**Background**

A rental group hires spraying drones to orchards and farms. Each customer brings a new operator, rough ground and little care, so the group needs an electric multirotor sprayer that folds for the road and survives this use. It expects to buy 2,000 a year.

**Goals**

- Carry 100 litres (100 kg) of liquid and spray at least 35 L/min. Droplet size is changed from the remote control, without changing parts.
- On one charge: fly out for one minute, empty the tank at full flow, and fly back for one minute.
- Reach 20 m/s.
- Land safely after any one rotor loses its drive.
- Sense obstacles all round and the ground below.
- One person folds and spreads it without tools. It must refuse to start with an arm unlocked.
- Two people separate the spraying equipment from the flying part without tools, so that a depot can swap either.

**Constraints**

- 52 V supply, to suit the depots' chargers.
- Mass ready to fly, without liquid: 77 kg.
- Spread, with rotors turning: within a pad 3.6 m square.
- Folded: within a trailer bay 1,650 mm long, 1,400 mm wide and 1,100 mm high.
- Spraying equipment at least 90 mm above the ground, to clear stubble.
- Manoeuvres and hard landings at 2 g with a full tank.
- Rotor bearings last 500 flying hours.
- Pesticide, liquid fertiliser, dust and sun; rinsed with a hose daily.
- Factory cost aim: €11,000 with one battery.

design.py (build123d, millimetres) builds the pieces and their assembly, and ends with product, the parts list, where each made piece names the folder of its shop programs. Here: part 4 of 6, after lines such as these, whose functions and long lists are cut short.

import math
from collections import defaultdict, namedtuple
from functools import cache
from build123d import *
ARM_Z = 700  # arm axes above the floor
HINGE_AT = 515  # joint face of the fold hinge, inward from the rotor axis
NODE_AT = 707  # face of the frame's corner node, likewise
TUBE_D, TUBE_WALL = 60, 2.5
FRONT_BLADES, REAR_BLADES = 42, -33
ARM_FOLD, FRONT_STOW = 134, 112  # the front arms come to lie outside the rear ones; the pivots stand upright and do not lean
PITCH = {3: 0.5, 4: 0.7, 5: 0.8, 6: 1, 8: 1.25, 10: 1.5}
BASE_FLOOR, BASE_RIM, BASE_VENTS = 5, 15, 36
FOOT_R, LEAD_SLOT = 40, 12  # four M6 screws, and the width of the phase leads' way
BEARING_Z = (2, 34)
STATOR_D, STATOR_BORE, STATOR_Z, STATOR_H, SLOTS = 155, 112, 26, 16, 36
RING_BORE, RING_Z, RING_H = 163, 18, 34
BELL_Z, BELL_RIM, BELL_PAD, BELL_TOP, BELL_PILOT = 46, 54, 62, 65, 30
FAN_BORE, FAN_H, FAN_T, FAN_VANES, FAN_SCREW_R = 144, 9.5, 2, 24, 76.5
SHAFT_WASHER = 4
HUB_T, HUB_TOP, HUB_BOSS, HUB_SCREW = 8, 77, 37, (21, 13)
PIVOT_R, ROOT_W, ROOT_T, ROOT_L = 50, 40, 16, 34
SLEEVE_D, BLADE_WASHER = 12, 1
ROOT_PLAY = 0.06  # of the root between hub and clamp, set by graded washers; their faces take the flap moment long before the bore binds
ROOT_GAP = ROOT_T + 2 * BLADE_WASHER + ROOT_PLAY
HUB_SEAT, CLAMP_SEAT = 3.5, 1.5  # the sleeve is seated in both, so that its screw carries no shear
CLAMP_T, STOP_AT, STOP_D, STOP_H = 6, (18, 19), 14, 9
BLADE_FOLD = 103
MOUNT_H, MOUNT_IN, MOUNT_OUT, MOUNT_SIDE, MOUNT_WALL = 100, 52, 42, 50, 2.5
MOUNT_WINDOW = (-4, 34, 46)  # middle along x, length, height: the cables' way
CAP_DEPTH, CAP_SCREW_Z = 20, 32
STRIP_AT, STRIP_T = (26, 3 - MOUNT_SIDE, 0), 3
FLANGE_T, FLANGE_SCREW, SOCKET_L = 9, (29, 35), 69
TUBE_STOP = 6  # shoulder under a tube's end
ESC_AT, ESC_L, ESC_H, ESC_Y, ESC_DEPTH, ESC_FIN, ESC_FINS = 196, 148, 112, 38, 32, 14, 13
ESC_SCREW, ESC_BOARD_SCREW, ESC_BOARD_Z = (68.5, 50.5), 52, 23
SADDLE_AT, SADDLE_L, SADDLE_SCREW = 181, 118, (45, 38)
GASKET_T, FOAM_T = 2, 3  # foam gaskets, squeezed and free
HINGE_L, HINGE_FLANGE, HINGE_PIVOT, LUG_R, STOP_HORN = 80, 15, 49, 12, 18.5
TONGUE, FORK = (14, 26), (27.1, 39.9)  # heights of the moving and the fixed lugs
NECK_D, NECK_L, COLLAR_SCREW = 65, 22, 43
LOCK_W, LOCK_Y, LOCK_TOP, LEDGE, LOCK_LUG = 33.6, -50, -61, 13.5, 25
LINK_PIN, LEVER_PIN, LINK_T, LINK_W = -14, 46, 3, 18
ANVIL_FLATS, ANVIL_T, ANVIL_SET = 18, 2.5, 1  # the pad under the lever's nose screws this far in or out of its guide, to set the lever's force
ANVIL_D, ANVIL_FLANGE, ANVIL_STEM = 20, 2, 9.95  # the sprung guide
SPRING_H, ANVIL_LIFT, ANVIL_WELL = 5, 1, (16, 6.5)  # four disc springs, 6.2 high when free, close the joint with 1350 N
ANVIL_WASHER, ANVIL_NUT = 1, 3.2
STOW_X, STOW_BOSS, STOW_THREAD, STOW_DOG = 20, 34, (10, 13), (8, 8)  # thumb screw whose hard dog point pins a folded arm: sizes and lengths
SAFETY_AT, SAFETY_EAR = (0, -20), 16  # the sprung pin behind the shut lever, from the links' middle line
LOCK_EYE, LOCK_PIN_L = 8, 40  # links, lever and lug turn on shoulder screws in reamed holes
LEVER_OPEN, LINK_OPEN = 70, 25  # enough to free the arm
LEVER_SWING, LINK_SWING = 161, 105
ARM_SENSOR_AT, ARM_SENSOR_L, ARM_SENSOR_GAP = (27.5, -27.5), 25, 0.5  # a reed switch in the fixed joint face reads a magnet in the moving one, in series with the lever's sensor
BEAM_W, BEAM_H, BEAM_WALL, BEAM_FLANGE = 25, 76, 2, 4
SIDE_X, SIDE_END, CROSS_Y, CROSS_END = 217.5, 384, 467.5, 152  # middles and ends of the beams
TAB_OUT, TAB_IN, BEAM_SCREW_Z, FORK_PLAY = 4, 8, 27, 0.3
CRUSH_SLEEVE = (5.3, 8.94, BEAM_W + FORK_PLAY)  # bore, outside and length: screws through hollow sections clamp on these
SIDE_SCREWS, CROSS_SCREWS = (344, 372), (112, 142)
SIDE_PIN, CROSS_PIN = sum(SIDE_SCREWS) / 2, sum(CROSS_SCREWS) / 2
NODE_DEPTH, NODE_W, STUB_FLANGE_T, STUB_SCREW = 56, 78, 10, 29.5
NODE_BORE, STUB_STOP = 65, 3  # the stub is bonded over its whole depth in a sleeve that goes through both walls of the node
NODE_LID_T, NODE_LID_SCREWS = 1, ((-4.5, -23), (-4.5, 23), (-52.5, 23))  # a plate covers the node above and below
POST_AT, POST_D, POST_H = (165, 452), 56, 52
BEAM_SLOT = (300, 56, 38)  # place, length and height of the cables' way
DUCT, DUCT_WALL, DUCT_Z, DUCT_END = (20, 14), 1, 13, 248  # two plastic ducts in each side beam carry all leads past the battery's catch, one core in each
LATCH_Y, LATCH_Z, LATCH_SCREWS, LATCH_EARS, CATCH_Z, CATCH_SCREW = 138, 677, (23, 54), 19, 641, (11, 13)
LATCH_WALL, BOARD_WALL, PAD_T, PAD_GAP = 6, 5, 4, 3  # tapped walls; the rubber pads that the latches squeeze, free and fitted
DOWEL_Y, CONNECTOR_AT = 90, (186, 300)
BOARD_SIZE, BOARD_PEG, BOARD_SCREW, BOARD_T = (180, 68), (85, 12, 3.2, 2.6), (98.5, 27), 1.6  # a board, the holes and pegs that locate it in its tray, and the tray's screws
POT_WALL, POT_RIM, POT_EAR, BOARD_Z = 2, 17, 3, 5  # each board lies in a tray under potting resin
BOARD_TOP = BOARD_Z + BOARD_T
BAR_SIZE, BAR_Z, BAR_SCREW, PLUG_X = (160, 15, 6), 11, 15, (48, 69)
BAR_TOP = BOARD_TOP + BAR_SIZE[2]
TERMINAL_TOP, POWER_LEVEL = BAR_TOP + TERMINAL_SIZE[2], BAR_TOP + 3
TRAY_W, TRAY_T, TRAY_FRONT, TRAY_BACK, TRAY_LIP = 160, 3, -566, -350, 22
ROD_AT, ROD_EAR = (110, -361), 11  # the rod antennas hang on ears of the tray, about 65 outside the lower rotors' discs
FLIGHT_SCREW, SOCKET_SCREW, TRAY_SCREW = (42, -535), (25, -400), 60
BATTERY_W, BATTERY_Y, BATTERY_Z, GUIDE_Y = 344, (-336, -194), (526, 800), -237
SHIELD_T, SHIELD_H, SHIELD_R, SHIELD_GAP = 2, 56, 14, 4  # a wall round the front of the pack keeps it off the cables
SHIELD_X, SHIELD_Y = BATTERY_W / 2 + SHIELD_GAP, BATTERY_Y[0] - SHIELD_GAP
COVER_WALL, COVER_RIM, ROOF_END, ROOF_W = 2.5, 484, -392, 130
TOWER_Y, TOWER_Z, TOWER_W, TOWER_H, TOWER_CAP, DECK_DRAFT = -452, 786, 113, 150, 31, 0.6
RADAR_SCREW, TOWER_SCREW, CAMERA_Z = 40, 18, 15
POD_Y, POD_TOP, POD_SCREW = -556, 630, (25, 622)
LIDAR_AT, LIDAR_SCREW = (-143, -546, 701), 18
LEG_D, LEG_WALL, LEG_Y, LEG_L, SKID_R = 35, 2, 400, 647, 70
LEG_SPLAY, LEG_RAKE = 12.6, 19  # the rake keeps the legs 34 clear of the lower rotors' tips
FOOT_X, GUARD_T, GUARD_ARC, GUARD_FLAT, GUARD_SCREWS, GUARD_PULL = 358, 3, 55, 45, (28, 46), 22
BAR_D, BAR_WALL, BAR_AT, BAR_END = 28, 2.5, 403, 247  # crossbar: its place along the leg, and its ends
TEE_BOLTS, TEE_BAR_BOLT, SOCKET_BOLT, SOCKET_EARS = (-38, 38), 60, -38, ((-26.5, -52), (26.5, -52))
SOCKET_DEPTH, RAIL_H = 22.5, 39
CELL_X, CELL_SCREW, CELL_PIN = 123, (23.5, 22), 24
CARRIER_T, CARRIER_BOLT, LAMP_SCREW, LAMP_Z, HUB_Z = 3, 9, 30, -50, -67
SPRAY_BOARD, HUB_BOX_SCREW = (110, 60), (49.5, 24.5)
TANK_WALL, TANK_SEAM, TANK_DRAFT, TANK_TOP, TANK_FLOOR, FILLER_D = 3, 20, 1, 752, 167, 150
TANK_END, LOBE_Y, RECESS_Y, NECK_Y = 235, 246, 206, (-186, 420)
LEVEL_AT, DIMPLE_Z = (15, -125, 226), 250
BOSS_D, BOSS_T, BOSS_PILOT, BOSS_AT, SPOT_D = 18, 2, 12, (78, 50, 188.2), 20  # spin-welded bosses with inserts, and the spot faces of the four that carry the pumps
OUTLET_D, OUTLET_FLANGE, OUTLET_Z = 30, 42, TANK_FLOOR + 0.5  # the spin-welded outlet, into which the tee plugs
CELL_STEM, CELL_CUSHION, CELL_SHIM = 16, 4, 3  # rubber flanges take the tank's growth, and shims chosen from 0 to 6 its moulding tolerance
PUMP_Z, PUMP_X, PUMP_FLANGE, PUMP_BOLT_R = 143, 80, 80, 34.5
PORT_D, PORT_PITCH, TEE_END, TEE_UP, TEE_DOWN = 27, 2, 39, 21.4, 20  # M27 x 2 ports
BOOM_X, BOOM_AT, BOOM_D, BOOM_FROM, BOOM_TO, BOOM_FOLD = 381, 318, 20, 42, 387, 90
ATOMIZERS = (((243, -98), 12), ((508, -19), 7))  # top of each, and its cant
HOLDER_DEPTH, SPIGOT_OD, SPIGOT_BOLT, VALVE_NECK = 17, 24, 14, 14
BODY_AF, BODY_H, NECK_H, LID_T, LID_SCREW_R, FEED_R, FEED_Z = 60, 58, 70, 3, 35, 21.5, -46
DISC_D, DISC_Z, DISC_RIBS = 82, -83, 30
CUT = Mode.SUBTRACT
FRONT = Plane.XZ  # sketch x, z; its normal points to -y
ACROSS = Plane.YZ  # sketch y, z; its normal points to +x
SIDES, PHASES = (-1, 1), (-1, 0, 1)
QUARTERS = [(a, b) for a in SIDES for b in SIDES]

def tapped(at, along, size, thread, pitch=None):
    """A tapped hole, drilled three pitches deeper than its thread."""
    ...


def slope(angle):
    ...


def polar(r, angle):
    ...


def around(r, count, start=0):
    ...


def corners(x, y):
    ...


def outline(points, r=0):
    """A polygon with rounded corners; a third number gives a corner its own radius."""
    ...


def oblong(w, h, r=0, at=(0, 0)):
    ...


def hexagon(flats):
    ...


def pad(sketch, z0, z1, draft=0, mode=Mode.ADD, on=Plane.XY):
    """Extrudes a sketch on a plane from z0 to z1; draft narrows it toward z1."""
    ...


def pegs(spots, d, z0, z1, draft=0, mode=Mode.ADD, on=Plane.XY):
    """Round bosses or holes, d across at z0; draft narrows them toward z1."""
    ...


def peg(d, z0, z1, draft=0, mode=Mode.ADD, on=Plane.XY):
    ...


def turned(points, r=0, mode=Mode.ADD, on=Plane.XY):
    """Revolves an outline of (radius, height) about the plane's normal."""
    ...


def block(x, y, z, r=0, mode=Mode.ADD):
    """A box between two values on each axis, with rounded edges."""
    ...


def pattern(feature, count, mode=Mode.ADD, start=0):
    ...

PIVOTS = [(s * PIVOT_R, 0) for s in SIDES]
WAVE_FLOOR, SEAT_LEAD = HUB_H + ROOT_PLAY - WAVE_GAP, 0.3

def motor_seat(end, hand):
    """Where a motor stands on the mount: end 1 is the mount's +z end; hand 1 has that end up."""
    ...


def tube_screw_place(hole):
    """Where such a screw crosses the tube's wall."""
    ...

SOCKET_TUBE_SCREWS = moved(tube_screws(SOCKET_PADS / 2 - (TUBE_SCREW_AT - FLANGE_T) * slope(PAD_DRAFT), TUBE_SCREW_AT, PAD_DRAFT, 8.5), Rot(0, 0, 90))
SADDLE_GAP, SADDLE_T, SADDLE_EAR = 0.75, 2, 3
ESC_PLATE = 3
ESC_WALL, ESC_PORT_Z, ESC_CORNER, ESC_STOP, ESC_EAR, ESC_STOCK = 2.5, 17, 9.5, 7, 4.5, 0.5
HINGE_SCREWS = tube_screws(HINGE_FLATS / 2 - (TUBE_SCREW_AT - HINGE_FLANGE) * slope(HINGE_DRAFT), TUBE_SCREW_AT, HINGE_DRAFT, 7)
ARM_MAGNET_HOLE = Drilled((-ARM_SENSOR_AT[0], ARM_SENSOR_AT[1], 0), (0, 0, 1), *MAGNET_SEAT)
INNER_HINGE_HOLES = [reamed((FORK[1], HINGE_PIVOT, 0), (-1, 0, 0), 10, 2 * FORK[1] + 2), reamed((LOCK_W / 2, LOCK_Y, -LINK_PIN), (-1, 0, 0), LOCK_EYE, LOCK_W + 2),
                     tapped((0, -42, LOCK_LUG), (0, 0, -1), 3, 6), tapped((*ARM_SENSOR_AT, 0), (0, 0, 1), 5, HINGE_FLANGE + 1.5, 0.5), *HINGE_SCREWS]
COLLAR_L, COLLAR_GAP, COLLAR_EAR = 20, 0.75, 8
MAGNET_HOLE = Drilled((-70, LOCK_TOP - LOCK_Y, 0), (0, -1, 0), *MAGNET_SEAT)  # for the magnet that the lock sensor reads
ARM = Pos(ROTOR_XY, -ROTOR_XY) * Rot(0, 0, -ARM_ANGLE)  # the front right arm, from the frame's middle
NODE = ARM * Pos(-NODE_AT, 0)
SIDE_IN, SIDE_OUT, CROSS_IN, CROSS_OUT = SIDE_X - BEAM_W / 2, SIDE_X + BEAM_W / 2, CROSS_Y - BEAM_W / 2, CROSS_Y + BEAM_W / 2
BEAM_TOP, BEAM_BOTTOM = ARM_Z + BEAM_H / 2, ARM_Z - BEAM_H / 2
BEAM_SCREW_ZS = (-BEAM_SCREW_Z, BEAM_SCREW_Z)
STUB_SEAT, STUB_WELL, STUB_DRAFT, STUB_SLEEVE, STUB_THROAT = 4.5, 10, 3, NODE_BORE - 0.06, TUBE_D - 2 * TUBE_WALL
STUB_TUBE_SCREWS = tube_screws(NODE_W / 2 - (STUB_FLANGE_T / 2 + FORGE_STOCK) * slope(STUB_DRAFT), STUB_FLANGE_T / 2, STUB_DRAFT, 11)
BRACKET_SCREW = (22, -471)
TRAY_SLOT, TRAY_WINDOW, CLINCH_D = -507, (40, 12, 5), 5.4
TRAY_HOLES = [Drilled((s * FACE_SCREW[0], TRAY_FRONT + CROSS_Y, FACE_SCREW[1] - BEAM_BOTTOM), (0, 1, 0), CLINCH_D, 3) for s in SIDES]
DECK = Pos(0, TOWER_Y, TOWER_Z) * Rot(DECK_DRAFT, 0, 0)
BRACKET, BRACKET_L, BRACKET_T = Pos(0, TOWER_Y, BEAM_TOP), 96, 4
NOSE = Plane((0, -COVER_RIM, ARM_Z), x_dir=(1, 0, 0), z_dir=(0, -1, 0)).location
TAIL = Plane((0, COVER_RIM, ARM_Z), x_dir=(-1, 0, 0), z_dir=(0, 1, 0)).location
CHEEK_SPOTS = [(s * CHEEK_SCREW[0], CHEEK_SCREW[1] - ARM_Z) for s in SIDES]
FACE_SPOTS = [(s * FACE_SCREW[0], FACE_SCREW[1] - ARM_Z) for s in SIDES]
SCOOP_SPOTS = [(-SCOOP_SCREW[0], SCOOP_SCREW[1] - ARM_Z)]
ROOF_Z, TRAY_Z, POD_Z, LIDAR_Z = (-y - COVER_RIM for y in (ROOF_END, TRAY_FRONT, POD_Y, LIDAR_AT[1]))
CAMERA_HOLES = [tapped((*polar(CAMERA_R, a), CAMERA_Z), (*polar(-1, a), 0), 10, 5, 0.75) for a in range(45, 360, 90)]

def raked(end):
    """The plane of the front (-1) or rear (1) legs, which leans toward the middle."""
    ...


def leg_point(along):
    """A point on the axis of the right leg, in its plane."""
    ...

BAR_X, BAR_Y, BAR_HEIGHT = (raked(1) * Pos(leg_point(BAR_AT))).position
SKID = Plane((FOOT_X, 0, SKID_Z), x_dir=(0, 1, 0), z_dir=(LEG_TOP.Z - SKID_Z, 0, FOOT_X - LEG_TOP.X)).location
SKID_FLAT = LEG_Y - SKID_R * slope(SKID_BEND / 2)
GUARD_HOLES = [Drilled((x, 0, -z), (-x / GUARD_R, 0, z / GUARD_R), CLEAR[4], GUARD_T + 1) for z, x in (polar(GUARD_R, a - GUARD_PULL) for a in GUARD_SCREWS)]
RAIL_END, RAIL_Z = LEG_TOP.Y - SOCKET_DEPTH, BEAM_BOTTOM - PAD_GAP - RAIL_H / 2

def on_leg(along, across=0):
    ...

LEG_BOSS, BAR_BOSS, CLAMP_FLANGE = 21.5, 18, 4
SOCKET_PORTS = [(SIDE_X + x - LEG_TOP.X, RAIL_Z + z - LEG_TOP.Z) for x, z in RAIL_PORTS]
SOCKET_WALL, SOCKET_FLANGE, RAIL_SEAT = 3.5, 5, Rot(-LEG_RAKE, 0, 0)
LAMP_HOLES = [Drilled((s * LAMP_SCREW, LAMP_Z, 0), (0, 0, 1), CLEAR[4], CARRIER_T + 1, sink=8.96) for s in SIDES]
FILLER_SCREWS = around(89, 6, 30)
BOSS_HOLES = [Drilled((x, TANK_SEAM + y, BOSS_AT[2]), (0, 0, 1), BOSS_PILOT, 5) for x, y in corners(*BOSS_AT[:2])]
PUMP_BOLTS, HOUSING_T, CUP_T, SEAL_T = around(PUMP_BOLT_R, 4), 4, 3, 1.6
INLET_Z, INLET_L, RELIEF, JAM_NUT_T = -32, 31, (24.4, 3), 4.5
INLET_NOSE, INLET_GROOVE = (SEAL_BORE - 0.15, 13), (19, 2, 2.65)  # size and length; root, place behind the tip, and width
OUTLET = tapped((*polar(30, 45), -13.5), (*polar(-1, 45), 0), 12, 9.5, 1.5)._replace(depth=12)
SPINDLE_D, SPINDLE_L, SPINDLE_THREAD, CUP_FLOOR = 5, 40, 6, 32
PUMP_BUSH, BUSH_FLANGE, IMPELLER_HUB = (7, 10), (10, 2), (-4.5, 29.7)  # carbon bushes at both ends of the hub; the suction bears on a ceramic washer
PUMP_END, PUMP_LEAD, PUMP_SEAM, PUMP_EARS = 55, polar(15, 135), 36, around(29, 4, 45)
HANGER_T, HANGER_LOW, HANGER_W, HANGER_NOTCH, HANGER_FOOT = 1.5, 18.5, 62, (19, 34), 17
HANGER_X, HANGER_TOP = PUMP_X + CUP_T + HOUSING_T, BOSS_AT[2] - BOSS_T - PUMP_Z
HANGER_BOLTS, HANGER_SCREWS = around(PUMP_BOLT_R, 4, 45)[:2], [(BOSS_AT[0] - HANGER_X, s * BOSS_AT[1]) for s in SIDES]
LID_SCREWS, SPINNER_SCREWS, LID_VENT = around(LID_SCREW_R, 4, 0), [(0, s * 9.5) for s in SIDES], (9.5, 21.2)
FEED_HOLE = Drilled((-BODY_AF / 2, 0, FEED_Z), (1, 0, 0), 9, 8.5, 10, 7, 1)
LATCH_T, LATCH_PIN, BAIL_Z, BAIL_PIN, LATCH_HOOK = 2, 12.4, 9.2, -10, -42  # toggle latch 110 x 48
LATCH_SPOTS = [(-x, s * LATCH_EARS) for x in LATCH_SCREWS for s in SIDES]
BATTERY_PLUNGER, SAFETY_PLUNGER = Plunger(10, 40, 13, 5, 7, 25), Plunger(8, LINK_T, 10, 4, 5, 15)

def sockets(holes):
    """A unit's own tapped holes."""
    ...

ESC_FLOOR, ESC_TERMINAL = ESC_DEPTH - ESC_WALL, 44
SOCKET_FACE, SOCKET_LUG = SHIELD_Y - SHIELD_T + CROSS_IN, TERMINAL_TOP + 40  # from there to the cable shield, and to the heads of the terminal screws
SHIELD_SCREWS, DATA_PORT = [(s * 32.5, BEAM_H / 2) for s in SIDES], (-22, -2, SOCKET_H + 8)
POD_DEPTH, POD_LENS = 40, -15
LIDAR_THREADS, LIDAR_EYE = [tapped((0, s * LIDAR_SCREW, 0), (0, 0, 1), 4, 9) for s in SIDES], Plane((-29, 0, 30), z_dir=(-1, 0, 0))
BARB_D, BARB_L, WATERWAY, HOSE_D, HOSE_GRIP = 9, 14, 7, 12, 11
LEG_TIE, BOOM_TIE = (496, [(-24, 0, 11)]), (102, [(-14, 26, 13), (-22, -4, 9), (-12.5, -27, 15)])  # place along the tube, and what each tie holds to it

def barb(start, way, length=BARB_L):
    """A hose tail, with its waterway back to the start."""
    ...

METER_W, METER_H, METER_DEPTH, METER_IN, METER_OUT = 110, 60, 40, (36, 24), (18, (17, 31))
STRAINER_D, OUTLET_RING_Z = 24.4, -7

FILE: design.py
def make_tank_outlet():
    """z = 0 on the tank's spot face; its socket, with a groove for an O-ring, looks down."""
    bore, socket, groove, z = STRAINER_D / 2 + 0.1, 16.8, 18.15, OUTLET_RING_Z
    with BuildPart() as outlet:
        turned([(bore, 2.5), (OUTLET_D / 2, 2.5), (OUTLET_D / 2, 0), (OUTLET_FLANGE / 2, 0), (OUTLET_FLANGE / 2, -10), (socket + 0.6, -10), (socket, -9.4),
                (socket, z - 1.35), (groove, z - 1.35), (groove, z + 1.35), (socket, z + 1.35), (socket, -2), (bore, -2)])
    return outlet.part


def make_strainer():
    """A finger on the drain plug: it stands up through tee and outlet, and comes out from below."""
    middle, floor = TEE_DOWN + SEAL_T, TEE_DOWN + SEAL_T + TANK_FLOOR + TANK_WALL - PUMP_Z
    with BuildPart() as strainer:
        peg(STRAINER_D, 9, floor + 48)
        peg(STRAINER_D - 3.4, 9, floor + 46, mode=CUT)
        pattern(block((1.5, 14), (1.5, 14), (middle - 10, middle + 10), mode=Mode.PRIVATE), 4, CUT)  # a cage of four ribs, open to both pumps at any angle
        pattern(block((9, 14), (-1.5, 1.5), (floor + 1, floor + 44), mode=Mode.PRIVATE), 12, CUT, 15)  # the windows of its mesh
    return strainer.part


def make_drain_plug():
    with BuildPart() as plug:
        turned([(0, 9), (PORT_D / 2, 9), (PORT_D / 2, 0), (19, 0), (19, -4), (0, -4)])
        pad(oblong(8, 30, 3), -4, -11, 5)
    return plug.part


def make_level_sensor():
    with BuildPart() as sensor:
        pad(oblong(11, 15, 2), 0, 12)
        peg(8, -9, 0)
    return sensor.part


PUMP_STACK, PUMP_TERMINAL = (6, 30), 40


def make_pump_stator():
    with BuildPart() as stator:
        turned([(14.72, PUMP_STACK[0]), (22.1, PUMP_STACK[0]), (22.1, PUMP_STACK[1]), (14.5, PUMP_STACK[1])])
        pattern(block((15.5, 20.5), (-3, 3), (PUMP_STACK[0] - 2, PUMP_STACK[1] + 5), mode=Mode.PRIVATE), 12, start=15)
        pegs([PUMP_LEAD], 8, PUMP_STACK[1] + 5, PUMP_TERMINAL)
    return stator.part


def make_hose_tail():
    with BuildPart() as tail:
        pad(hexagon(14), 0, 5)
        peg(12, -7, 0)
        add(barb((0, 0, -7), (0, 0, 1), 12 + BARB_L), mode=CUT)
    return tail.part


ELBOW_AT, ELBOW_WAY, ELBOW_L = Vector(-9, 0, 0), Vector(-1, 0, 1).normalized(), 19


def make_hose_elbow():
    with BuildPart() as elbow:
        pad(outline([(0, -7), (0, 8), (-8, 8), (-18, -2), (-18, -7)]), -6.5, 6.5, on=FRONT)
        peg(10, 0, 5, on=ACROSS)
        add(barb(ELBOW_AT, ELBOW_WAY, ELBOW_L), mode=CUT)
        peg(WATERWAY, ELBOW_AT.X, 5, mode=CUT, on=ACROSS)
        pegs([(ELBOW_AT.X, 0)], 9, -4, 4, mode=CUT, on=FRONT)
    return elbow.part


VALVE_DROP = 20
VALVE_TAILS = (((Vector(0, -42), Vector(-1, 0), 19), (Vector(12, -VALVE_DROP), Vector(1, 0), 17)),
               ((Vector(-12, -VALVE_DROP), Vector(-1, 0), 17), (Vector(11, 1 - VALVE_DROP), Vector(polar(1, -36)), 19.5)))  # start, way and length of inlet and outlet


def make_valve(k):
    upright = Plane((0, 0, 0), x_dir=(1, 0, 0), z_dir=(0, 1, 0))
    with BuildPart() as valve:
        turned([(0, 6), (9, 6), (9, 3), (5, 3), (5, 0), (12, 0), (12, -13), (0, -13)], on=upright)
        pad(hexagon(VALVE_NECK), 0, 3, on=upright)
        block((-16, 16), (-13, -27), (-7, 7), 2)
        ways = [block((-13.5, 13.5), (-16, -24), (-4, 4), mode=Mode.PRIVATE)]
        if k == 0:
            block((-6, 6), (-26, -50), (-6, 6), 1)
            peg(13, -50, -56, on=upright)
            ways.append(block((-3.9, 3.9), (-20, -46), (-3.9, 3.9), mode=Mode.PRIVATE))
        for way in [*ways, *[barb(*tail) for tail in VALVE_TAILS[k]]]:
            add(way, mode=CUT)
    return valve.part


SPINNER_Z, SPINNER_CAN = (2.5 - NECK_H, -10), (48, 26)  # the windings lie above the feed passage, on a slim bearing neck
SPINNER_THREADS = [tapped((x, y, SPINNER_Z[0]), (0, 0, 1), 3, 6) for x, y in SPINNER_SCREWS]
SPINNER_END = DISC_Z - 13


def make_atomizer_motor():
    with BuildPart() as motor:
        peg(28, *SPINNER_Z)
        peg(SPINNER_CAN[0], SPINNER_Z[1] - SPINNER_CAN[1], SPINNER_Z[1])
        peg(8.46, SPINNER_Z[0], SPINNER_Z[1] - 4, mode=CUT)
        sockets(SPINNER_THREADS)
    return motor.part


def make_atomizer_shaft():
    with BuildPart() as shaft:
        turned([(0, SPINNER_END), (3, SPINNER_END), (3, DISC_Z + 4), (4.2, DISC_Z + 4), (4.2, SPINNER_Z[1] - 4.1), (0, SPINNER_Z[1] - 4.1)])
        for s in SIDES:
            block((s * 3.5, s * 5), (-5, 5), (DISC_Z + 4, DISC_Z + 7), mode=CUT)
    return shaft.part


# ================================================================ assembly
X, Y, Z = Vector(1, 0, 0), Vector(0, 1, 0), Vector(0, 0, 1)
HERE, FLIP = Location(), Rot(180, 0, 0)
PLACES, BODIES = defaultdict(list), {"frame": []}
JOINS, JOINTS, STOPS, DRIVES, CABLES = [], [], [], [], []


def listed(vector, digits=3):
    return [round(v, digits) + 0.0 for v in vector]


def facing(way, at=(0, 0, 0)):
    """A frame on an upright face: z along the way, y up."""
    return Plane(at, x_dir=Z.cross(way), z_dir=way).location


class Bench:
    """Puts copies on one body in one frame, and notes the steps in their order."""

    def __init__(self, frame=HERE, body="frame", steps=None):
        self.frame, self.body, self.steps = frame, body, [] if steps is None else steps

    def at(self, place=HERE, body=None):
        return Bench(self.frame * place, body or self.body, self.steps)

    def aside(self, place=HERE, body=None):
        return Bench(self.frame * place, body or self.body)

    def point(self, *p):
        return (self.frame * Pos(Vector(*p))).position

    def way(self, v):
        return listed((self.point(v) - self.frame.position).normalized(), 6)

    def via(self, *points):
        return [(self.body, self.point(p)) for p in points]

    def copy(self, piece, place=HERE):
        PLACES[piece].append(self.frame * place)
        BODIES.setdefault(self.body, []).append(f"{piece}-{len(PLACES[piece])}")
        return BODIES[self.body][-1]

    def step(self, copies, way=Z, travel=60):
        self.steps.append({"put": copies, "from": self.way(way), "travel": travel} if any("put" in s for s in self.steps) else {"put": copies})
        return copies

    def put(self, piece, place=HERE, way=Z, travel=60, **joins):
        copy, = self.step([self.copy(piece, place)], way, travel)
        JOINS.extend([copy, other, kind] for kind, other in joins.items())
        return copy

    def fit(self, name, group, way=Z, travel=60):
        name += f" {sum(len(v) for v in PLACES.values())}"
        self.steps.append({"group": name, "steps": group.steps})
        self.step(["@" + name], way, travel)

    def drop(self, piece, spots, z, travel=60):
        """Copies that come straight down onto a face: screws, nuts, washers."""
        return self.step([self.copy(piece, Pos(x, y, z)) for x, y in spots], Z, travel)

    def screws(self, piece, holes):
        """A screw square into each hole."""
        for h in holes:
            self.at(Plane(h.at, z_dir=-Vector(h.along)).location).put(piece, travel=25)

    def pour(self, piece, *wetted):
        resin = self.copy(piece)
        self.steps.append({"put": [resin], "in_place": "poured"})
        JOINS.extend([resin, other, "glue"] for other in wetted)

    def tie(self, piece, tube):
        band = self.copy(piece)
        self.steps.append({"put": [band], "in_place": "tied"})
        JOINS.append([band, tube, "tie"])

    def plunger(self, name, piece, size):
        self.step([self.copy(piece), self.at(body=name).copy(f"{piece} pin")])
        self.joint(name, (0, 0, 0), Z, "slide", range=[0, size.travel])

    def bolt(self, screw, nut, spots, top, under=None):
        self.drop(screw, spots, top, 70)
        self.at(FLIP).drop(nut, [(x, -y) for x, y in spots], under or top, 20)

    def sleeves(self, spots, z, tube):
        JOINS.extend([sleeve, tube, "glue"] for sleeve in self.drop("Crush sleeve", spots, z))

    def pins(self, spots, z, beam):
        JOINS.extend([pin, beam, "press"] for pin in self.drop("Frame pin", spots, z))

    def hose_clamp(self, tail, start, way, length, ear):
        """Behind the barb of a hose tail."""
        self.at(Plane(start + way * (length - HOSE_GRIP), x_dir=ear, z_dir=way).location).put("Hose clamp", travel=20, crimp=tail)  # pinched once the hose is on

    def joint(self, name, at, axis, kind="hinge", **words):
        JOINTS.append({"name": name, "type": kind, "on": self.body, "moves": name, "at": listed(self.point(at)), "axis": self.way(axis), **words})


def cable(d, *legs, finish="black rubber"):
    """A cable or hose along a polyline, bent round each corner at a little over three diameters."""
    marks = [mark for leg in legs for mark in leg]
    runs = [b[1] - a[1] for a, b in zip(marks, marks[1:])]
    ways = [run.normalized() for run in runs]
    turns = [0, *[slope(a.get_angle(b) / 2) for a, b in zip(ways, ways[1:])], 0]
    through = [(*marks[0], ways[0])]
    for k, (body, corner) in enumerate(marks[1:-1], 1):
        r = min(3.4 * d + 4, *[runs[i].length / (turns[i] + turns[i + 1] + 1e-9) for i in (k - 1, k)])
        a, b = ways[k - 1:k + 1]
        middle = [(body, corner + (b - a).normalized() * r * (math.hypot(1, turns[k]) - 1), (a + b).normalized())] if turns[k] > 0.5 else []
        through += [(body, corner - a * r * turns[k], a), *middle, (body, corner + b * r * turns[k], b)]
    through.append((*marks[-1], ways[-1]))
    kept = [p for p, q in zip(through, through[1:]) if (p[1] - q[1]).length > 0.5] + through[-1:]
    CABLES.append({"d": d, "finish": finish, "through": [[body, listed(p, 2), listed(way)] for body, p, way in kept]})


def hose(*legs):
    cable(HOSE_D, *legs, finish="white plastic")


# ---------------------------------------------------------------- rotors and arms
Corner = namedtuple("Corner", "name side end hand frame")
CORNERS = [Corner(name, side, end, -side * end, Pos(0, 0, ARM_Z) * turn) for name, side, end, turn in
           (("front right", 1, -1, HERE), ("front left", -1, -1, Rot(0, 180, 0)), ("rear right", 1, 1, FLIP), ("rear left", -1, 1, Rot(0, 0, 180)))]
BLADE_Z = HUB_TOP + (ROOT_GAP + ROOT_PLAY) / 2
STOWED = {}  # the turn of each rotor that lays its folded blades along its arm


def fit_motor(arm, c, end):
    name, seat = f"{c.name} {'upper' if end == c.hand else 'lower'} rotor", arm.at(motor_seat(end, c.hand))
    along, toward = polar(1, FRONT_BLADES if c.end < 0 else REAR_BLADES)
    parked = Bench(seat.frame.inverse()).way((-c.side * along, -toward, 0))
    turn = math.degrees(math.atan2(parked[1], parked[0]))
    spin = Rot(0, 0, turn)
    STOWED[name] = round((90 * end - turn) % 360, 1)

    fixed = seat.aside()
    base = fixed.put("Motor base")
    fixed.put("Motor grommet", Pos(0, -FOOT_R), glue=base)
    for z, way in zip(BEARING_Z, (-Z, Z)):
        if way == Z:
            fixed.at(body=name).put("Bearing spacer", Pos(0, 0, z) * FLIP)
        outer, _ = fixed.step([fixed.copy("Bearing outer ring", Pos(0, 0, z)), fixed.at(body=name).copy("Bearing inner ring", Pos(0, 0, z))], way, 30)
        JOINS.append([outer, base, "press"])
    stator = fixed.put("Stator", Pos(0, 0, STATOR_Z), glue=base)
    fixed.at(spin, name).put("Motor shaft", way=-Z, travel=80)
    seat.fit("motor base", fixed)
    seat.drop("Screw M6x16", around(FOOT_R, 4, 45), BASE_FLOOR, 70)

    cup = seat.aside(spin, name)
    ring = cup.put("Rotor ring", Pos(0, 0, RING_Z))
    magnets = cup.put("Magnet ring", Pos(0, 0, STATOR_Z), glue=ring)
    cup.put("Motor bell", glue=ring)
    rotor = seat.at(spin, name)
    rotor.fit("motor bell", cup)
    rotor.drop("Shaft washer", [(0, 0)], BELL_TOP)
    rotor.drop("Screw M8x20", [(0, 0)], BELL_TOP + SHAFT_WASHER)
    rotor.put("Blade hub", Pos(0, 0, BELL_PAD))
    rotor.drop("Screw M5x16", corners(*HUB_SCREW), BELL_PAD + HUB_T)
    rotor.put("Fan ring", Pos(0, 0, BELL_RIM))
    rotor.put("Fan cover", Pos(0, 0, BELL_RIM + FAN_H))
    rotor.drop("Button screw M3x25", around(FAN_SCREW_R, 3, 90), BELL_RIM + 2 * FAN_H)
    seat.joint(name, (0, 0, BLADE_Z), Z)
    # Loaded hover takes 17 N m at 1570 rpm, and 1.6 times that thrust 29 N m at 1990 rpm; the speed listed is without load.
    DRIVES.append({"joint": name, "by": [stator, magnets], "rated": 18, "peak": 40, "speed": 3100 * 6})
    return rotor


def fit_blades(rotor, upright, anticlockwise):
    """Each blade blows downward, so that on a lower rotor it lies upside down in its hub."""
    rotor.drop("Blade sleeve", PIVOTS, HUB_TOP - HUB_SEAT)
    rotor.drop("Wave washer", PIVOTS, BELL_PAD + WAVE_FLOOR)
    washers = rotor.drop("Blade washer", PIVOTS, HUB_TOP + ROOT_PLAY)
    blades = []
    for k, s in enumerate(SIDES):
        root = rotor.at(Rot(0, 0, 90 - 90 * s) * Pos(PIVOT_R, 0, BLADE_Z), f"{rotor.body} blade {k + 1}")
        blades.append(root.put("Blade" if anticlockwise else "Left blade", HERE if upright else FLIP))
        rotor.joint(root.body, (s * PIVOT_R, 0, BLADE_Z), Z * s, range=[-BLADE_FOLD, BLADE_FOLD], holds_by=[washers[k], blades[k]])
    rotor.drop("Blade washer", PIVOTS, HUB_TOP + ROOT_GAP - BLADE_WASHER)
    clamp = rotor.put("Blade clamp", Pos(0, 0, HUB_TOP + ROOT_GAP))
    rotor.drop("Button screw M8x40", PIVOTS, HUB_TOP + ROOT_GAP + CLAMP_T)
    STOPS.extend({"joint": f"{rotor.body} blade {k + 1}", "at": s * BLADE_FOLD, "between": [blades[k], clamp]} for k in range(2) for s in SIDES)


ESC = Plane((-ESC_AT, ESC_Y + GASKET_T, 0), x_dir=X, z_dir=Y).location
HINGE = Pos(-HINGE_AT, 0, 0)
TUBE_FROM, TUBE_TO, STUB_FROM, STUB_TO = TUBE_STOP - HINGE_AT, -MOUNT_IN - TUBE_STOP, STUB_STOP - NODE_AT - NODE_DEPTH, -HINGE_AT - TUBE_STOP
ANTENNA_AT, SENSOR_HOLE, STOW_TURN = 634, 604, 5 * 360
ARM_TUBE_HOLES = [(-MOUNT_IN - tube_screw_place(SOCKET_TUBE_SCREWS[0]) - TUBE_FROM, 5.2, 0, TUBE_D), (tube_screw_place(HINGE_SCREWS[0]) - TUBE_STOP, 5.2, 0, TUBE_D)]
STUB_TUBE_HOLES = [*[(-x - STUB_FROM, 7, 0, 5) for x in (ANTENNA_AT, SENSOR_HOLE)], (-HINGE_AT - tube_screw_place(HINGE_SCREWS[0]) - STUB_FROM, 5.2, 0, TUBE_D),
                   (tube_screw_place(STUB_TUBE_SCREWS[0]) - NODE_AT - STUB_FROM, 5.2, 90, TUBE_D)]


def build_arm(c):
    arm = Bench(c.frame * ARM, f"{c.name} arm")
    mount = arm.put("Motor mount" if c.hand > 0 else "Left motor mount")
    arm.at(facing(Y, (MOUNT_WINDOW[0], MOUNT_SIDE, 0))).put("Mount grommet", glue=mount)
    flank = arm.at(facing(-Y, STRIP_AT))
    flank.put("Rub strip")
    flank.drop("Button screw M4x8", [(0, 0)], STRIP_T)
    flange = arm.at(facing(-X, (-MOUNT_IN, 0, 0)))
    socket = flange.put("Tube socket")
    flange.drop("Screw M6x20", corners(*FLANGE_SCREW), FLANGE_T, 90)
    tube = arm.put("Arm tube", Pos(TUBE_FROM, 0, 0), -X, 80, glue=socket)
    flange.screws("Button screw M5x8", SOCKET_TUBE_SCREWS)
    tip = arm.at(facing(X, (MOUNT_OUT, 0, 0)))
    tip.put("Mount cap")
    tip.drop("Screw M4x8", [(0, s * CAP_SCREW_Z) for s in SIDES], 2)

    box = arm.aside(ESC)
    case = box.put("Controller case")
    box.at(facing(X, (ESC_L / 2 - 0.4, 0, ESC_PORT_Z))).put("Controller grommet", glue=case)
    box.step([box.copy("Speed controller", Pos(0, s * ESC_BOARD_Z, ESC_FLOOR)) for s in SIDES], -Z)
    box.at(FLIP).drop("Screw M3x8", corners(ESC_BOARD_SCREW, ESC_BOARD_Z), 3 - ESC_FLOOR)
    box.put("Controller gasket", Pos(0, 0, -GASKET_T), -Z)
    base = box.put("Controller base", ESC.inverse() * Pos(-ESC_AT, 0, 0), -Z)
    box.at(FLIP).drop("Screw M4x10", corners(*ESC_SCREW), GASKET_T + ESC_PLATE)
    arm.fit("controllers", box, Y)
    arm.put("Controller saddle", Pos(-SADDLE_AT, 0, 0), -Y, 70, clamp=tube)
    arm.at(facing(-Y, (-SADDLE_AT, 0, 0))).drop("Button screw M5x12", corners(*SADDLE_SCREW), SADDLE_GAP + SADDLE_EAR)
    JOINS.append([base, tube, "clamp"])

    hinge = arm.aside(HINGE * Rot(0, 90, 0))
    half = hinge.put("Outer hinge", glue=tube)
    hinge.put("Hinge liner", travel=90)
    hinge.put("Lock magnet", Pos(*ARM_MAGNET_HOLE.at[:2], ARM_MAGNET_HOLE.depth) * FLIP, -Z, glue=half)
    arm.fit("moving hinge half", hinge, -X, 90)
    arm.at(HINGE * Rot(0, 90, 0)).screws("Button screw M5x8", HINGE_SCREWS)
    for turn in (HERE, FLIP):
        arm.at(HINGE * Pos(0, HINGE_PIVOT, 0) * turn).put("Hinge bush", Pos(0, 0, TONGUE[1]), glue=half)
    ledge = arm.at(HINGE * facing(X, (0, LOCK_Y, 0)))
    ledge.put("Lock spring", Pos(0, 0, LEDGE))
    ledge.put("Anvil guide", Pos(0, 0, LEDGE + SPRING_H) * FLIP)
    anvil = ledge.put("Lock anvil", Pos(0, 0, LEDGE + SPRING_H + ANVIL_FLANGE + ANVIL_SET) * FLIP * Rot(0, 0, 30))
    ledge.at(FLIP).drop("Anvil washer", [(0, 0)], ANVIL_LIFT - ANVIL_WELL[1])  # keeps the guide in when the lock is open
    ledge.at(FLIP).drop("Anvil nut", [(0, 0)], ANVIL_LIFT - ANVIL_WELL[1] + ANVIL_WASHER)
    collars = [arm.at(HINGE * Pos(HINGE_L - NECK_L / 2, 0, 0) * turn) for turn in (HERE, FLIP)]
    for collar in collars:
        collar.put("Collar half", way=Y, clamp=half)
    for collar in collars:
        collar.at(facing(Y)).drop("Screw M6x16", [(0, COLLAR_SCREW)], COLLAR_GAP + COLLAR_EAR)
    return arm, half, anvil, [fit_motor(arm, c, end) for end in (c.hand, -c.hand)]


def fit_stub(frame, c):
    stub = frame.at(c.frame * ARM)
    face = stub.at(facing(X, (-NODE_AT, 0, 0)))
    flange = face.put("Stub flange")
    face.drop("Screw M5x12", corners(STUB_SCREW, STUB_SCREW), STUB_SEAT)
    upright = HERE if c.hand > 0 else FLIP
    tube = stub.put("Stub tube", Pos(STUB_FROM, 0, 0) * upright, X, 90, glue=flange)
    face.screws("Button screw M5x12", STUB_TUBE_SCREWS)
    hinge = stub.aside(HINGE * Rot(0, -90, 0))
    half = hinge.put("Inner hinge", glue=tube)
    hinge.put("Hinge liner", travel=90)
    hinge.put("Arm sensor", Pos(*ARM_SENSOR_AT, ARM_SENSOR_GAP))
    hinge.put("Lock sensor", Pos(INNER_HINGE_HOLES[2].at))
    hinge.drop("Screw M3x10", [INNER_HINGE_HOLES[2].at[:2]], LOCK_LUG + 5, 70)
    stub.fit("fixed hinge half", hinge, X, 90)
    stub.at(HINGE * Rot(0, -90, 0)).screws("Button screw M5x8", HINGE_SCREWS)
    stub.at(upright * Pos(-SENSOR_HOLE, 0, -TUBE_D / 2) * FLIP).put("Sensor grommet", glue=tube)
    if c.end < 0:
        stub.at(upright).put("Stub antenna", Pos(-ANTENNA_AT, 0, 0), -Z, glue=tube)
    return half


def pivot(bench, screw, nut, at, up, top, length):
    """A shoulder screw from above, and its nut."""
    pin = bench.at(Pos(*at, 0) * (HERE if up > 0 else FLIP))
    pin.drop(screw, [(0, 0)], top - length, length + 50)
    pin.at(FLIP).drop(nut, [(0, 0)], length - top, 40)


def hang_arm(frame, c, fixed):
    """Pins an arm to its stub. Two links and a lever draw the joint shut against disc springs, and the lever rests past dead centre, behind a sprung pin."""
    arm, moving, anvil, rotors = build_arm(c)
    hinge, link, lever = (frame.at(c.frame * ARM * HINGE, body) for body in ("frame", f"{c.name} lock link", f"{c.name} lock lever"))
    hinge.fit("arm", arm, X, 40)
    pivot(hinge, "Hinge pin", "Lock nut M8", (0, HINGE_PIVOT), c.hand, FORK[1], 80)
    lock, seat, upright = link.aside(), LOCK_PIN_L / 2 - LINK_T, HERE if c.hand > 0 else FLIP
    grip = lock.at(body=lever.body).put("Lock lever", Pos(LEVER_PIN, LOCK_Y, 0))
    lock.at(Pos(LEVER_PIN, LOCK_Y, 0) * facing(Y, MAGNET_HOLE.at), lever.body).put("Lock magnet", Pos(0, 0, -MAGNET_HOLE.depth), glue=grip)
    for z, way in ((seat, Z), (-seat - LINK_T, -Z)):
        lock.put("Lock link", Pos(0, LOCK_Y, z), way)
    safety = f"{c.name} safety catch"
    lock.at(Pos(SAFETY_AT[0], LOCK_Y + SAFETY_AT[1], 0) * upright * Pos(0, 0, seat + LINK_T)).plunger(safety, "Safety catch", SAFETY_PLUNGER)
    pivot(lock, "Lock pin", "Lock nut M6", (LEVER_PIN, LOCK_Y), c.hand, LOCK_PIN_L / 2, LOCK_PIN_L)
    hinge.fit("lock", lock, -Y, 50)
    pivot(link, "Lock pin", "Lock nut M6", (LINK_PIN, LOCK_Y), c.hand, LOCK_PIN_L / 2, LOCK_PIN_L)
    folded = {name: value for r in rotors for name, value in ((r.body, STOWED[r.body]), (f"{r.body} blade 1", 90), (f"{r.body} blade 2", 90))}
    unlocked = {safety: SAFETY_PLUNGER.travel, lever.body: LEVER_OPEN}
    hinge.joint(link.body, (LINK_PIN, LOCK_Y, 0), -Z, range=[0, LINK_SWING], after=unlocked, holds_by="hand")
    link.joint(lever.body, (LEVER_PIN, LOCK_Y, 0), Z, range=[0, LEVER_SWING], after={safety: SAFETY_PLUNGER.travel}, holds_by=[grip, anvil])
    stow = hinge.at(facing(-X, (-STOW_BOSS, HINGE_PIVOT, -c.end * STOW_X)))
    stow.at(body=f"{c.name} stow screw").put("Stow screw", travel=30)
    stow.joint(f"{c.name} stow screw", (0, 0, 0), Z, "screw", pitch=PITCH[STOW_THREAD[0]], range=[0, 360 * (STOW_THREAD[1] + STOW_DOG[1]) / PITCH[STOW_THREAD[0]] + 360], comes_out=True)
    # Lever and anvil hold the arm spread; folded, it is held by the thumb screw
    hinge.joint(arm.body, (0, HINGE_PIVOT, 0), Z, range=[0, ARM_FOLD], after={**unlocked, link.body: LINK_OPEN, f"{c.name} stow screw": STOW_TURN, **folded}, holds_by=[grip, anvil])
    STOPS.extend([*[{"joint": arm.body, "at": at, "between": [moving, fixed]} for at in (0, ARM_FOLD)], {"joint": lever.body, "at": 0, "between": [grip, fixed]}])
    return rotors


# ---------------------------------------------------------------- flying frame
POWER, SIGNAL = facing(Y, (0, -CROSS_IN, ARM_Z)), facing(-Y, (0, -CROSS_OUT, ARM_Z))
POD = Pos(0, POD_SCREW[1] - ARM_Z, POD_Z)
LIDAR = Pos(LIDAR_AT[0], LIDAR_AT[2] - ARM_Z, LIDAR_Z)
CONNECTOR = Pos(CONNECTOR_AT[0], -CONNECTOR_AT[1], BEAM_BOTTOM)


def build_side_beam(s):
    side = Bench()
    beam = side.put("Side beam", Pos(s * SIDE_X, 0, ARM_Z) * Rot(0, 0, 90 * s))
    for level in SIDES:
        side.put("Cable duct", Pos(s * (SIDE_IN + BEAM_WALL + DUCT[0] / 2), 0, ARM_Z + level * DUCT_Z) * Rot(0, 0, 90), Y, 2 * SIDE_END, glue=beam)
    outside = side.at(facing(X * s, (0, 0, ARM_Z)))
    outside.sleeves([p for y in SIDE_SCREWS for p in corners(y, BEAM_SCREW_Z)], SIDE_IN, beam)
    outside.sleeves([(s * GUIDE_Y, z) for z in BEAM_SCREW_ZS], SIDE_IN + BEAM_WALL, beam)
    for end in SIDES:
        side.at(facing(-X * s, (s * SIDE_IN, end * BEAM_SLOT[0], ARM_Z))).put("Beam grommet", glue=beam)
    return side, beam

def build_ladder(frame):
    """Four beams in four corner nodes."""
    side_beams = {}
    for end in SIDES:
        cross = frame.aside()
        beam = cross.put("Cross beam", Rot(0, 0, 90 + 90 * end) * Pos(0, -CROSS_Y, ARM_Z))
        cross.at(facing(Y * end, (0, 0, ARM_Z))).sleeves([p for x in CROSS_SCREWS for p in corners(x, BEAM_SCREW_Z)], CROSS_IN, beam)
        for c in CORNERS:
            if c.end == end:
                cross.put("Corner node", c.frame * NODE, X * c.side)
                for turn, z in ((HERE, BEAM_H / 2), (FLIP, -BEAM_H / 2 - NODE_LID_T)):
                    node, up = cross.at(c.frame * NODE), math.copysign(1, z)
                    node.put("Node lid", Pos(0, 0, z), Z * up)
                    node.at(turn).drop("Button screw M4x8", [(x, up * y) for x, y in NODE_LID_SCREWS], BEAM_H / 2 + NODE_LID_T)
        cross.at(facing(Y * end, (0, 0, ARM_Z))).pins(corners(CROSS_PIN, BEAM_SCREW_Z), CROSS_IN - TAB_IN, beam)
        cross.at(facing(Y * end, (0, 0, ARM_Z))).drop("Screw M5x35", [p for x in CROSS_SCREWS for p in corners(x, BEAM_SCREW_Z)], CROSS_OUT + TAB_OUT)
        frame.fit("end frame", cross, Y * end, 70)
        if end < 0:
            for s in SIDES:
                side, side_beams[s] = build_side_beam(s)
                frame.fit("side beam", side, Y, 70)
    for s in SIDES:
        frame.at(facing(X * s, (0, 0, ARM_Z))).pins(corners(SIDE_PIN, BEAM_SCREW_Z), SIDE_IN - TAB_IN, side_beams[s])
        frame.at(facing(X * s, (0, 0, ARM_Z))).drop("Screw M5x35", [p for y in SIDE_SCREWS for p in corners(y, BEAM_SCREW_Z)], SIDE_OUT + TAB_OUT, 45)


def fit_guides(frame):
    """The knobs that free the battery stand outside the beams."""
    guides = []
    for s, side in SIDE_NAMES.items():
        guides.append(frame.put("Battery guide", Pos(s * SIDE_IN, GUIDE_Y, ARM_Z) * Rot(0, 0, 90 - 90 * s), -X * s))
        outside = frame.at(facing(X * s, (0, GUIDE_Y, ARM_Z)))
        outside.drop("Screw M5x40", [(0, z) for z in BEAM_SCREW_ZS], SIDE_IN + BEAM_WALL + CRUSH_SLEEVE[2])
        outside.at(Pos(0, 0, SIDE_OUT)).plunger(f"{side} battery catch", "Index plunger", BATTERY_PLUNGER)
    return guides


def fit_avionics(frame):
    bus = frame.aside(POWER)
    board = bus.put("Power board", Pos(0, 0, BOARD_Z))
    bars = [bus.put("Bus bar", Pos(0, s * BAR_Z, BOARD_TOP), solder=board) for s in SIDES]
    plugs = bus.drop("Arm plug", [(s * x, 0) for x in PLUG_X for s in SIDES], BAR_TOP)
    JOINS.extend([plug, bar, "solder"] for plug in plugs for bar in bars)
    for s, bar in zip(SIDES, bars):
        bus.put("Terminal block", Pos(0, s * BAR_Z, BAR_TOP), solder=bar)
    power, signal = frame.aside(POWER), frame.aside(SIGNAL)
    shell = power.put("Board tray")
    power.fit("bus", bus)
    power.pour("Power potting", shell, board)
    signal.pour("Signal potting", signal.put("Board tray"), signal.put("Signal board", Pos(0, 0, BOARD_Z)))
    for place, module in ((POWER, power), (SIGNAL, signal)):
        frame.at(place).fit("potted board", module, travel=40)
        frame.at(place).drop("Button screw M4x8", corners(*BOARD_SCREW), POT_EAR)
    bay = frame.at(POWER)
    bay.put("Socket gasket", Pos(0, 0, POWER_LEVEL))
    frame.put("Battery socket", Pos(0, SOCKET_SCREW[1], BEAM_BOTTOM), Y)
    bay.drop("Screw M6x50", corners(BAR_SCREW, BAR_Z), SOCKET_LUG, 110)
    bay.put("Socket gasket", Pos(0, 0, SOCKET_FACE - GASKET_T))
    frame.steps.append({"put": [frame.copy("Cable shield", Pos(0, SHIELD_Y, BEAM_BOTTOM))], "path": [[0, FOAM_T - GASKET_T, 0], [0, 0, 90]]})
    bay.drop("Button screw M3x8", [(x, 0) for x, _ in SHIELD_SCREWS], SOCKET_FACE + SHIELD_T)
    tray = frame.aside(Pos(0, 0, BEAM_BOTTOM))
    sheet = tray.put("Avionics tray", Pos(0, -CROSS_Y, 0))
    tray.put("Tray grommet", Pos(0, TRAY_SLOT, -TRAY_T) * FLIP, -Z, glue=sheet)
    for h in TRAY_HOLES:
        tray.at(Pos(0, TRAY_T - CROSS_Y, 0) * facing(Y, h.at)).put("Clinch nut", press=sheet)
    for s in SIDES:
        tray.put("Clinch nut", Pos(s * ROD_AT[0], ROD_AT[1], 0), press=sheet)
    tray.put("Flight module", Pos(0, FLIGHT_SCREW[1], 0))
    tray.at(FLIP).drop("Button screw M4x8", [(s * FLIGHT_SCREW[0], -FLIGHT_SCREW[1]) for s in SIDES], TRAY_T)
    frame.fit("tray", tray, -Z, 100)
    frame.at(Pos(0, 0, BEAM_BOTTOM) * FLIP).drop("Button screw M4x8", [(s * x, -y) for x, y in ((TRAY_SCREW, -CROSS_Y), SOCKET_SCREW) for s in SIDES], TRAY_T)
    frame.step([frame.copy("Rod antenna", Pos(s * ROD_AT[0], ROD_AT[1], BEAM_BOTTOM - TRAY_T)) for s in SIDES], -Z)
    frame.put("Payload socket", CONNECTOR, -Z)
    frame.at(CONNECTOR * FLIP).drop("Screw M5x12", [(SIDE_X - CONNECTOR_AT[0], 0)], 6)
    for s in SIDES:
        post = frame.at(Pos(s * POST_AT[0], -POST_AT[1], BEAM_TOP) * Rot(0, 0, 45 * s))
        post.put("Antenna standoff")
        post.put("Antenna post")
        post.put("RTK antenna", Pos(0, 0, POST_H))
    frame.put("Radar bracket", BRACKET)
    frame.drop("Screw M4x8", [(s * BRACKET_SCREW[0], BRACKET_SCREW[1]) for s in SIDES], BEAM_TOP + BRACKET_T)
    rear = frame.at(facing(Y, (0, CROSS_OUT, ARM_Z)))
    rear.put("Rear radar")
    rear.drop("Button screw M4x10", corners(*BOARD_SCREW), 4)


def fit_covers(frame):
    nose = frame.aside(NOSE)
    nose.put("Nose cover")
    nose.put("Camera pod", POD)
    nose.put("Camera", POD * Pos(0, POD_LENS, POD_DEPTH))
    nose.at(POD * FLIP).drop("Button screw M4x8", [(s * POD_SCREW[0], 0) for s in SIDES], COVER_WALL, 200)
    nose.step([nose.copy("LiDAR", LIDAR), nose.copy("LiDAR dome", LIDAR * LIDAR_EYE.location)])
    nose.at(LIDAR * FLIP).drop("Button screw M4x8", [(0, s * LIDAR_SCREW) for s in SIDES], COVER_WALL, 200)
    frame.fit("nose", nose, -Y, 200)
    frame.at(NOSE).drop("Screw M4x8", CHEEK_SPOTS, COVER_WALL, 130)
    frame.at(NOSE).drop("Screw M4x6", SCOOP_SPOTS, COVER_WALL, 130)
    frame.at(NOSE).drop("Screw M4x8", FACE_SPOTS, TRAY_Z + COVER_WALL)
    deck = frame.at(DECK)
    deck.put("Radar")
    deck.drop("Screw M4x12", [(s * RADAR_SCREW, 0) for s in SIDES], 4, 200)
    deck.put("Radar tower", travel=200)
    cap = deck.aside(Pos(0, 0, TOWER_H))
    lid = cap.put("Tower cap")
    for h in CAMERA_HOLES:
        cap.at(facing(-Vector(h.along), h.at)).put("Camera", glue=lid)
    deck.fit("tower cap", cap)
    deck.drop("Button screw M4x8", [(s * TOWER_SCREW, 0) for s in SIDES], TOWER_H + TOWER_CAP)
    frame.at(TAIL).put("Tail cover")
    frame.at(TAIL).drop("Screw M4x8", CHEEK_SPOTS, COVER_WALL, 100)


def fit_latches(bench):
    for s, end in QUARTERS:
        latch = bench.at(Plane((s * SIDE_OUT, end * LATCH_Y, LATCH_Z), x_dir=-Z, z_dir=X * s).location)
        unit = [latch.copy(name) for name in ("Latch base", "Latch lever", "Latch bail")]
        latch.steps.append({"put": unit, "path": [[0, 0, -4.5], [30 * s, 0, 0]]})
        latch.drop("Button screw M5x8", LATCH_SPOTS, LATCH_T, 40)


# ---------------------------------------------------------------- spray module
TEE = Pos(0, TANK_SEAM, PUMP_Z)
CARRIERS = {end: facing(Y * end, (0, end * (BAR_Y + BAR_D / 2), BAR_HEIGHT)) for end in SIDES}
BEHIND_CARRIER = Pos(0, HUB_Z, 0) * Rot(0, 180, 0)
SIDE_NAMES = {-1: "left", 1: "right"}


def pump_frame(s):
    """The outlet points to the rear."""
    return TEE * facing(X * s, (s * PUMP_X, 0, 0)) * Rot(0, 0, 45 - 90 * s)


def hanger_frame(s):
    return TEE * Rot(0, 0, 90 - 90 * s) * Pos(HANGER_X, 0, 0)


def motor_turn(s):
    """Brings the lead of a left motor to the same side as that of a right one."""
    return Rot(0, 0, 90 - 90 * s)


def build_pump(s):
    name, pump = f"{SIDE_NAMES[s]} pump", Bench(pump_frame(s))
    cup = pump.put("Pump cup")
    stator = pump.put("Pump stator", motor_turn(s), glue=cup)
    pump.put("Pump cover", motor_turn(s))
    cap = pump.put("Pump cap", motor_turn(s))
    pump.drop("Tapping screw 2.9x9.5", PUMP_EARS, PUMP_SEAM + 3)
    pump.put("Pump grommet", motor_turn(s) * Pos(*PUMP_LEAD, PUMP_END), snap=cap)
    wheel = pump.aside(body=name)
    impeller = wheel.put("Impeller")
    for z, turn in zip(IMPELLER_HUB, (FLIP, HERE)):
        wheel.at(Pos(0, 0, z) * turn).put("Pump bush", press=impeller)
    magnets = wheel.put("Pump magnet", Pos(0, 0, PUMP_STACK[0]), glue=impeller)
    pump.fit("impeller", wheel, -Z)
    spindle = pump.at(Pos(0, 0, CUP_FLOOR) * FLIP)
    spindle.drop("Pump thrust washer", [(0, 0)], SPINDLE_L - 1)
    spindle.put("Pump spindle", travel=70)
    wet = pump.aside()
    wet.put("Pump housing")
    wet.put("Pump O-ring", Pos(0, 0, -0.78))
    outlet = wet.at(facing(-Vector(OUTLET.along), OUTLET.at))
    outlet.hose_clamp(outlet.put("Hose tail"), Z * 5, Z, BARB_L, X)
    pump.fit("pump housing", wet, -Z)
    Bench(hanger_frame(s), steps=pump.steps).put("Pump bracket", way=X)
    for spot in PUMP_BOLTS:
        pump.bolt("Screw M4x20", "Lock nut M4", [spot], CUP_T + HOUSING_T + HANGER_T * (pump.point(*spot, 0).Z > PUMP_Z), HOUSING_T)
    pump.put("Jam nut", Pos(0, 0, TEE_END - PUMP_X), -Z)
    pump.put("Inlet O-ring", Pos(0, 0, INLET_Z - INLET_L + INLET_GROOVE[1] + INLET_GROOVE[2] / 2), -Z)
    pump.joint(name, (0, 0, 0), Z)
    # The 2 bar are reached against shut valves; the atomizers' open discs need no pressure.
    DRIVES.append({"joint": name, "by": [stator, magnets], "rated": 0.2, "peak": 0.5, "speed": 9000 * 6})
    return pump


def build_tank(bench):
    tank = bench.put("Tank")
    for h in BOSS_HOLES:
        bench.at(Pos(h.at) * FLIP).put("Tank boss", weld=tank)
    outlet = bench.at(Pos(0, TANK_SEAM, OUTLET_Z))
    outlet.put("Tank outlet", way=-Z, weld=tank)
    outlet.put("Outlet O-ring", Pos(0, 0, OUTLET_RING_Z), -Z)
    for s in SIDES:
        wall = bench.at(facing(-Y, (s * LEVEL_AT[0], *LEVEL_AT[1:])))
        wall.put("Sensor boss", weld=tank)
        wall.put("Level sensor", Pos(0, 0, BOSS_T))
    pumps = Bench()
    pumps.put("Pump tee", TEE)
    for s in SIDES:
        pumps.fit("pump", build_pump(s), X * s)
    bench.fit("pumps", pumps, -Z)
    for s in SIDES:
        bench.at(hanger_frame(s) * FLIP).drop("Button screw M5x8", HANGER_SCREWS, HANGER_T - HANGER_TOP)
    drain = bench.at(TEE * Pos(0, 0, -TEE_DOWN - SEAL_T))
    drain.put("Port seal", way=-Z)
    drain.step([drain.copy("Drain plug"), drain.copy("Strainer")], -Z, 100)
    filler = bench.at(Pos(0, TANK_SEAM, TANK_TOP))
    filler.put("Filler ring")
    filler.drop("Sealing washer", FILLER_SCREWS, 4)
    filler.drop("Button screw M4x16", FILLER_SCREWS, 5)
    for x, y in FILLER_SCREWS:
        bench.steps.append({"put": [filler.copy("Lock nut M4", Pos(x, y, -TANK_WALL) * FLIP)], "path": [[0, 0, -20], listed((-x, -y, 0)), [0, 0, 80]]})
    filler.put("Filler lid")


def fit_crossbar(bench, end):
    bar = Bench()
    tube = bar.put("Crossbar", Pos(0, end * BAR_Y, BAR_HEIGHT) * Rot(0, 0, 90 - 90 * end))
    seat = math.sqrt((BAR_D / 2 - BAR_WALL) ** 2 - (CRUSH_SLEEVE[1] / 2) ** 2)
    bar.at(facing(-Y * end, (0, end * BAR_Y, BAR_HEIGHT))).sleeves([(s * CARRIER_BOLT, 0) for s in SIDES], -seat, tube)
    for s in SIDES:
        bench.at(facing(Y * end, (s * CELL_X, end * LOBE_Y, BAR_HEIGHT))).put("Cell bush")
        inside = bar.at(facing(-Y * end, (s * CELL_X, end * BAR_Y, BAR_HEIGHT)))
        inside.put("Load cell", clamp=tube)
        inside.drop("Cell shim", [(0, 0)], BAR_Y - LOBE_Y - CELL_CUSHION - CELL_SHIM)
        outside = bar.at(facing(Y * end, (s * CELL_X, end * BAR_Y, BAR_HEIGHT)))
        outside.put("Cell clamp", clamp=tube)
        outside.drop("Screw M5x12", corners(*CELL_SCREW), CLAMP_FLANGE)
    plate = Bench(CARRIERS[end])
    sheet = plate.put("Carrier plate")
    plate.step([plate.copy(name, Pos(0, LAMP_Z, CARRIER_T)) for name in (("Lamp", "Lamp LEDs") if end < 0 else ("Ground radar",))])
    plate.screws("Countersunk screw M4x10", LAMP_HOLES)
    if end < 0:
        box = plate.aside(BEHIND_CARRIER)
        box.pour("Hub potting", box.put("Hub box"), box.put("Spray board", Pos(0, 0, BOARD_Z)))
        plate.fit("spray hub", box, -Z)
    else:
        meter = plate.at(BEHIND_CARRIER)
        tails = meter.put("Flow meter")
        for s in SIDES:
            meter.hose_clamp(tails, Vector(s * METER_IN[0], -METER_H / 2, METER_IN[1]), -Y, BARB_L, X * s)
            for z in METER_OUT[1]:
                meter.hose_clamp(tails, Vector(s * METER_W / 2, METER_OUT[0], z), X * s, BARB_L, -Y)
    plate.drop("Tapping screw 2.9x9.5" if end < 0 else "Screw M3x8", [(x, HUB_Z + y) for x, y in corners(*HUB_BOX_SCREW)], CARRIER_T, 80)
    bar.fit("carrier", plate, Y * end)
    bar.at(CARRIERS[end]).bolt("Screw M5x40", "Lock nut M5", [(s * CARRIER_BOLT, 0) for s in SIDES], CARRIER_T, BAR_D / 2 - seat + CRUSH_SLEEVE[2])
    bench.fit("crossbar", bar, Y * end, 200)


def clamp_halves(bench, piece, s, end, along):
    """The inner and the outer half of a clamp on a leg: a bench on each, its piece, and the sense of its x."""
    x, _, up = leg_point(along)
    return [(bench.at(raked(end) * facing(Y * way, (s * x, 0, up))), f"{piece} {'front' if s == -way else 'back'}", -s * way) for way in (-end, end)]


def clamp_bolts(half, *bolts):
    bench, _, sense = half
    for screw, spots, high in bolts:
        bench.bolt(screw, "Lock nut M5", [(sense * x, y) for x, y in spots], high)


def build_side(s):
    """A skid with its guards, and the rail that the flying frame is latched to."""
    side, turn = Bench(), Rot(0, 0, 90 - 90 * s)
    skid = side.put("Skid" if s > 0 else "Left skid", turn * SKID)
    if s > 0:
        side.at(raked(-1) * Pos(leg_point(LEG_TIE[0])) * Rot(0, -LEG_SPLAY, 0)).tie("Leg tie", skid)
    for end in SIDES:
        guard = side.at(turn * SKID * Plane((end * SKID_FLAT, SKID_R, 0), x_dir=X * end, z_dir=Y).location * Rot(0, -GUARD_PULL, 0))
        guard.put("Foot guard", way=-Z)
        guard.screws("Tapping screw 4.2x9.5", GUARD_HOLES)
    top = Bench()
    rail = top.put("Top rail", Pos(s * SIDE_X, 0, RAIL_Z) * Rot(0, 0, 90 * s))
    for end in SIDES:
        top.put("Dowel", Pos(s * SIDE_X, end * DOWEL_Y, BEAM_BOTTOM - PAD_GAP - 9), press=rail)
        top.put("Latch pad", Pos(s * SIDE_X, end * LATCH_Y, BEAM_BOTTOM - PAD_GAP) * FLIP, glue=rail)
        catch = top.at(Plane((s * SIDE_OUT, end * LATCH_Y, CATCH_Z), x_dir=-Z, z_dir=X * s).location)
        catch.put("Catch plate")
        catch.drop("Button screw M5x8", [(CATCH_SCREW[1], k * CATCH_SCREW[0]) for k in SIDES], LATCH_T)
    sockets = [[clamp_halves(side, piece, s, end, LEG_L)[k] for k, piece in enumerate(("Leg socket", "Leg cap"))] for end in SIDES]
    for (inner, piece, _), _ in sockets:
        inner.put(piece)
    side.fit("top rail", top)
    for (inner, _, sense), half in sockets:
        inner.at(RAIL_SEAT * FLIP).drop("Screw M5x16", [(sense * x, -y) for x, y in SOCKET_PORTS], SOCKET_WALL - SOCKET_DEPTH)
        half[0].put(half[1])
        clamp_bolts(half, ("Screw M5x50", [on_leg(SOCKET_BOLT)], LEG_BOSS), ("Screw M5x20", [on_leg(v, u) for u, v in SOCKET_EARS], SOCKET_FLANGE))
    return side


def boom_pivot(s):
    """x outward; the boom folds toward -y."""
    return raked(1) * Pos(s * BOOM_X, 0, leg_point(BOOM_AT)[2]) * Rot(0, 90 - 90 * s, 0)


def boom_plane(s):
    """Upright through the boom: x outward, y up."""
    return facing(-Y * s, boom_pivot(s).position)


def atomizer_frame(k):
    (x, y), cant = ATOMIZERS[k]
    return Pos(x, y) * Rot(0, 0, cant) * Rot(-90, 0, 0)


def build_atomizer(head, name, s):
    head.put("Atomizer body")
    shaft = head.at(body=name)
    motor = head.step([head.copy("Atomizer motor"), shaft.copy("Atomizer motor shaft")], Z, 110)
    head.at(FLIP).drop("Button screw M3x6", SPINNER_SCREWS, NECK_H)
    shaft.put("Atomizer disc", Pos(0, 0, DISC_Z), -Z)
    shaft.at(FLIP).drop("Lock nut M6", [(0, 0)], 4 - DISC_Z)
    elbow = head.put("Hose elbow", Pos(FEED_HOLE.at), -X)
    head.at(Pos(FEED_HOLE.at)).hose_clamp(elbow, ELBOW_AT, ELBOW_WAY, ELBOW_L, Y * s)
    head.put("Atomizer lid")
    head.drop("Tapping screw 2.9x9.5", LID_SCREWS[::2], 0)
    head.joint(name, (0, 0, DISC_Z), Z)
    # Flinging off 10 L/min at 6500 rpm takes 0.19 N m and 3.1 A.
    DRIVES.append({"joint": name, "by": motor, "rated": 0.25, "peak": 0.6, "speed": 14000 * 6})
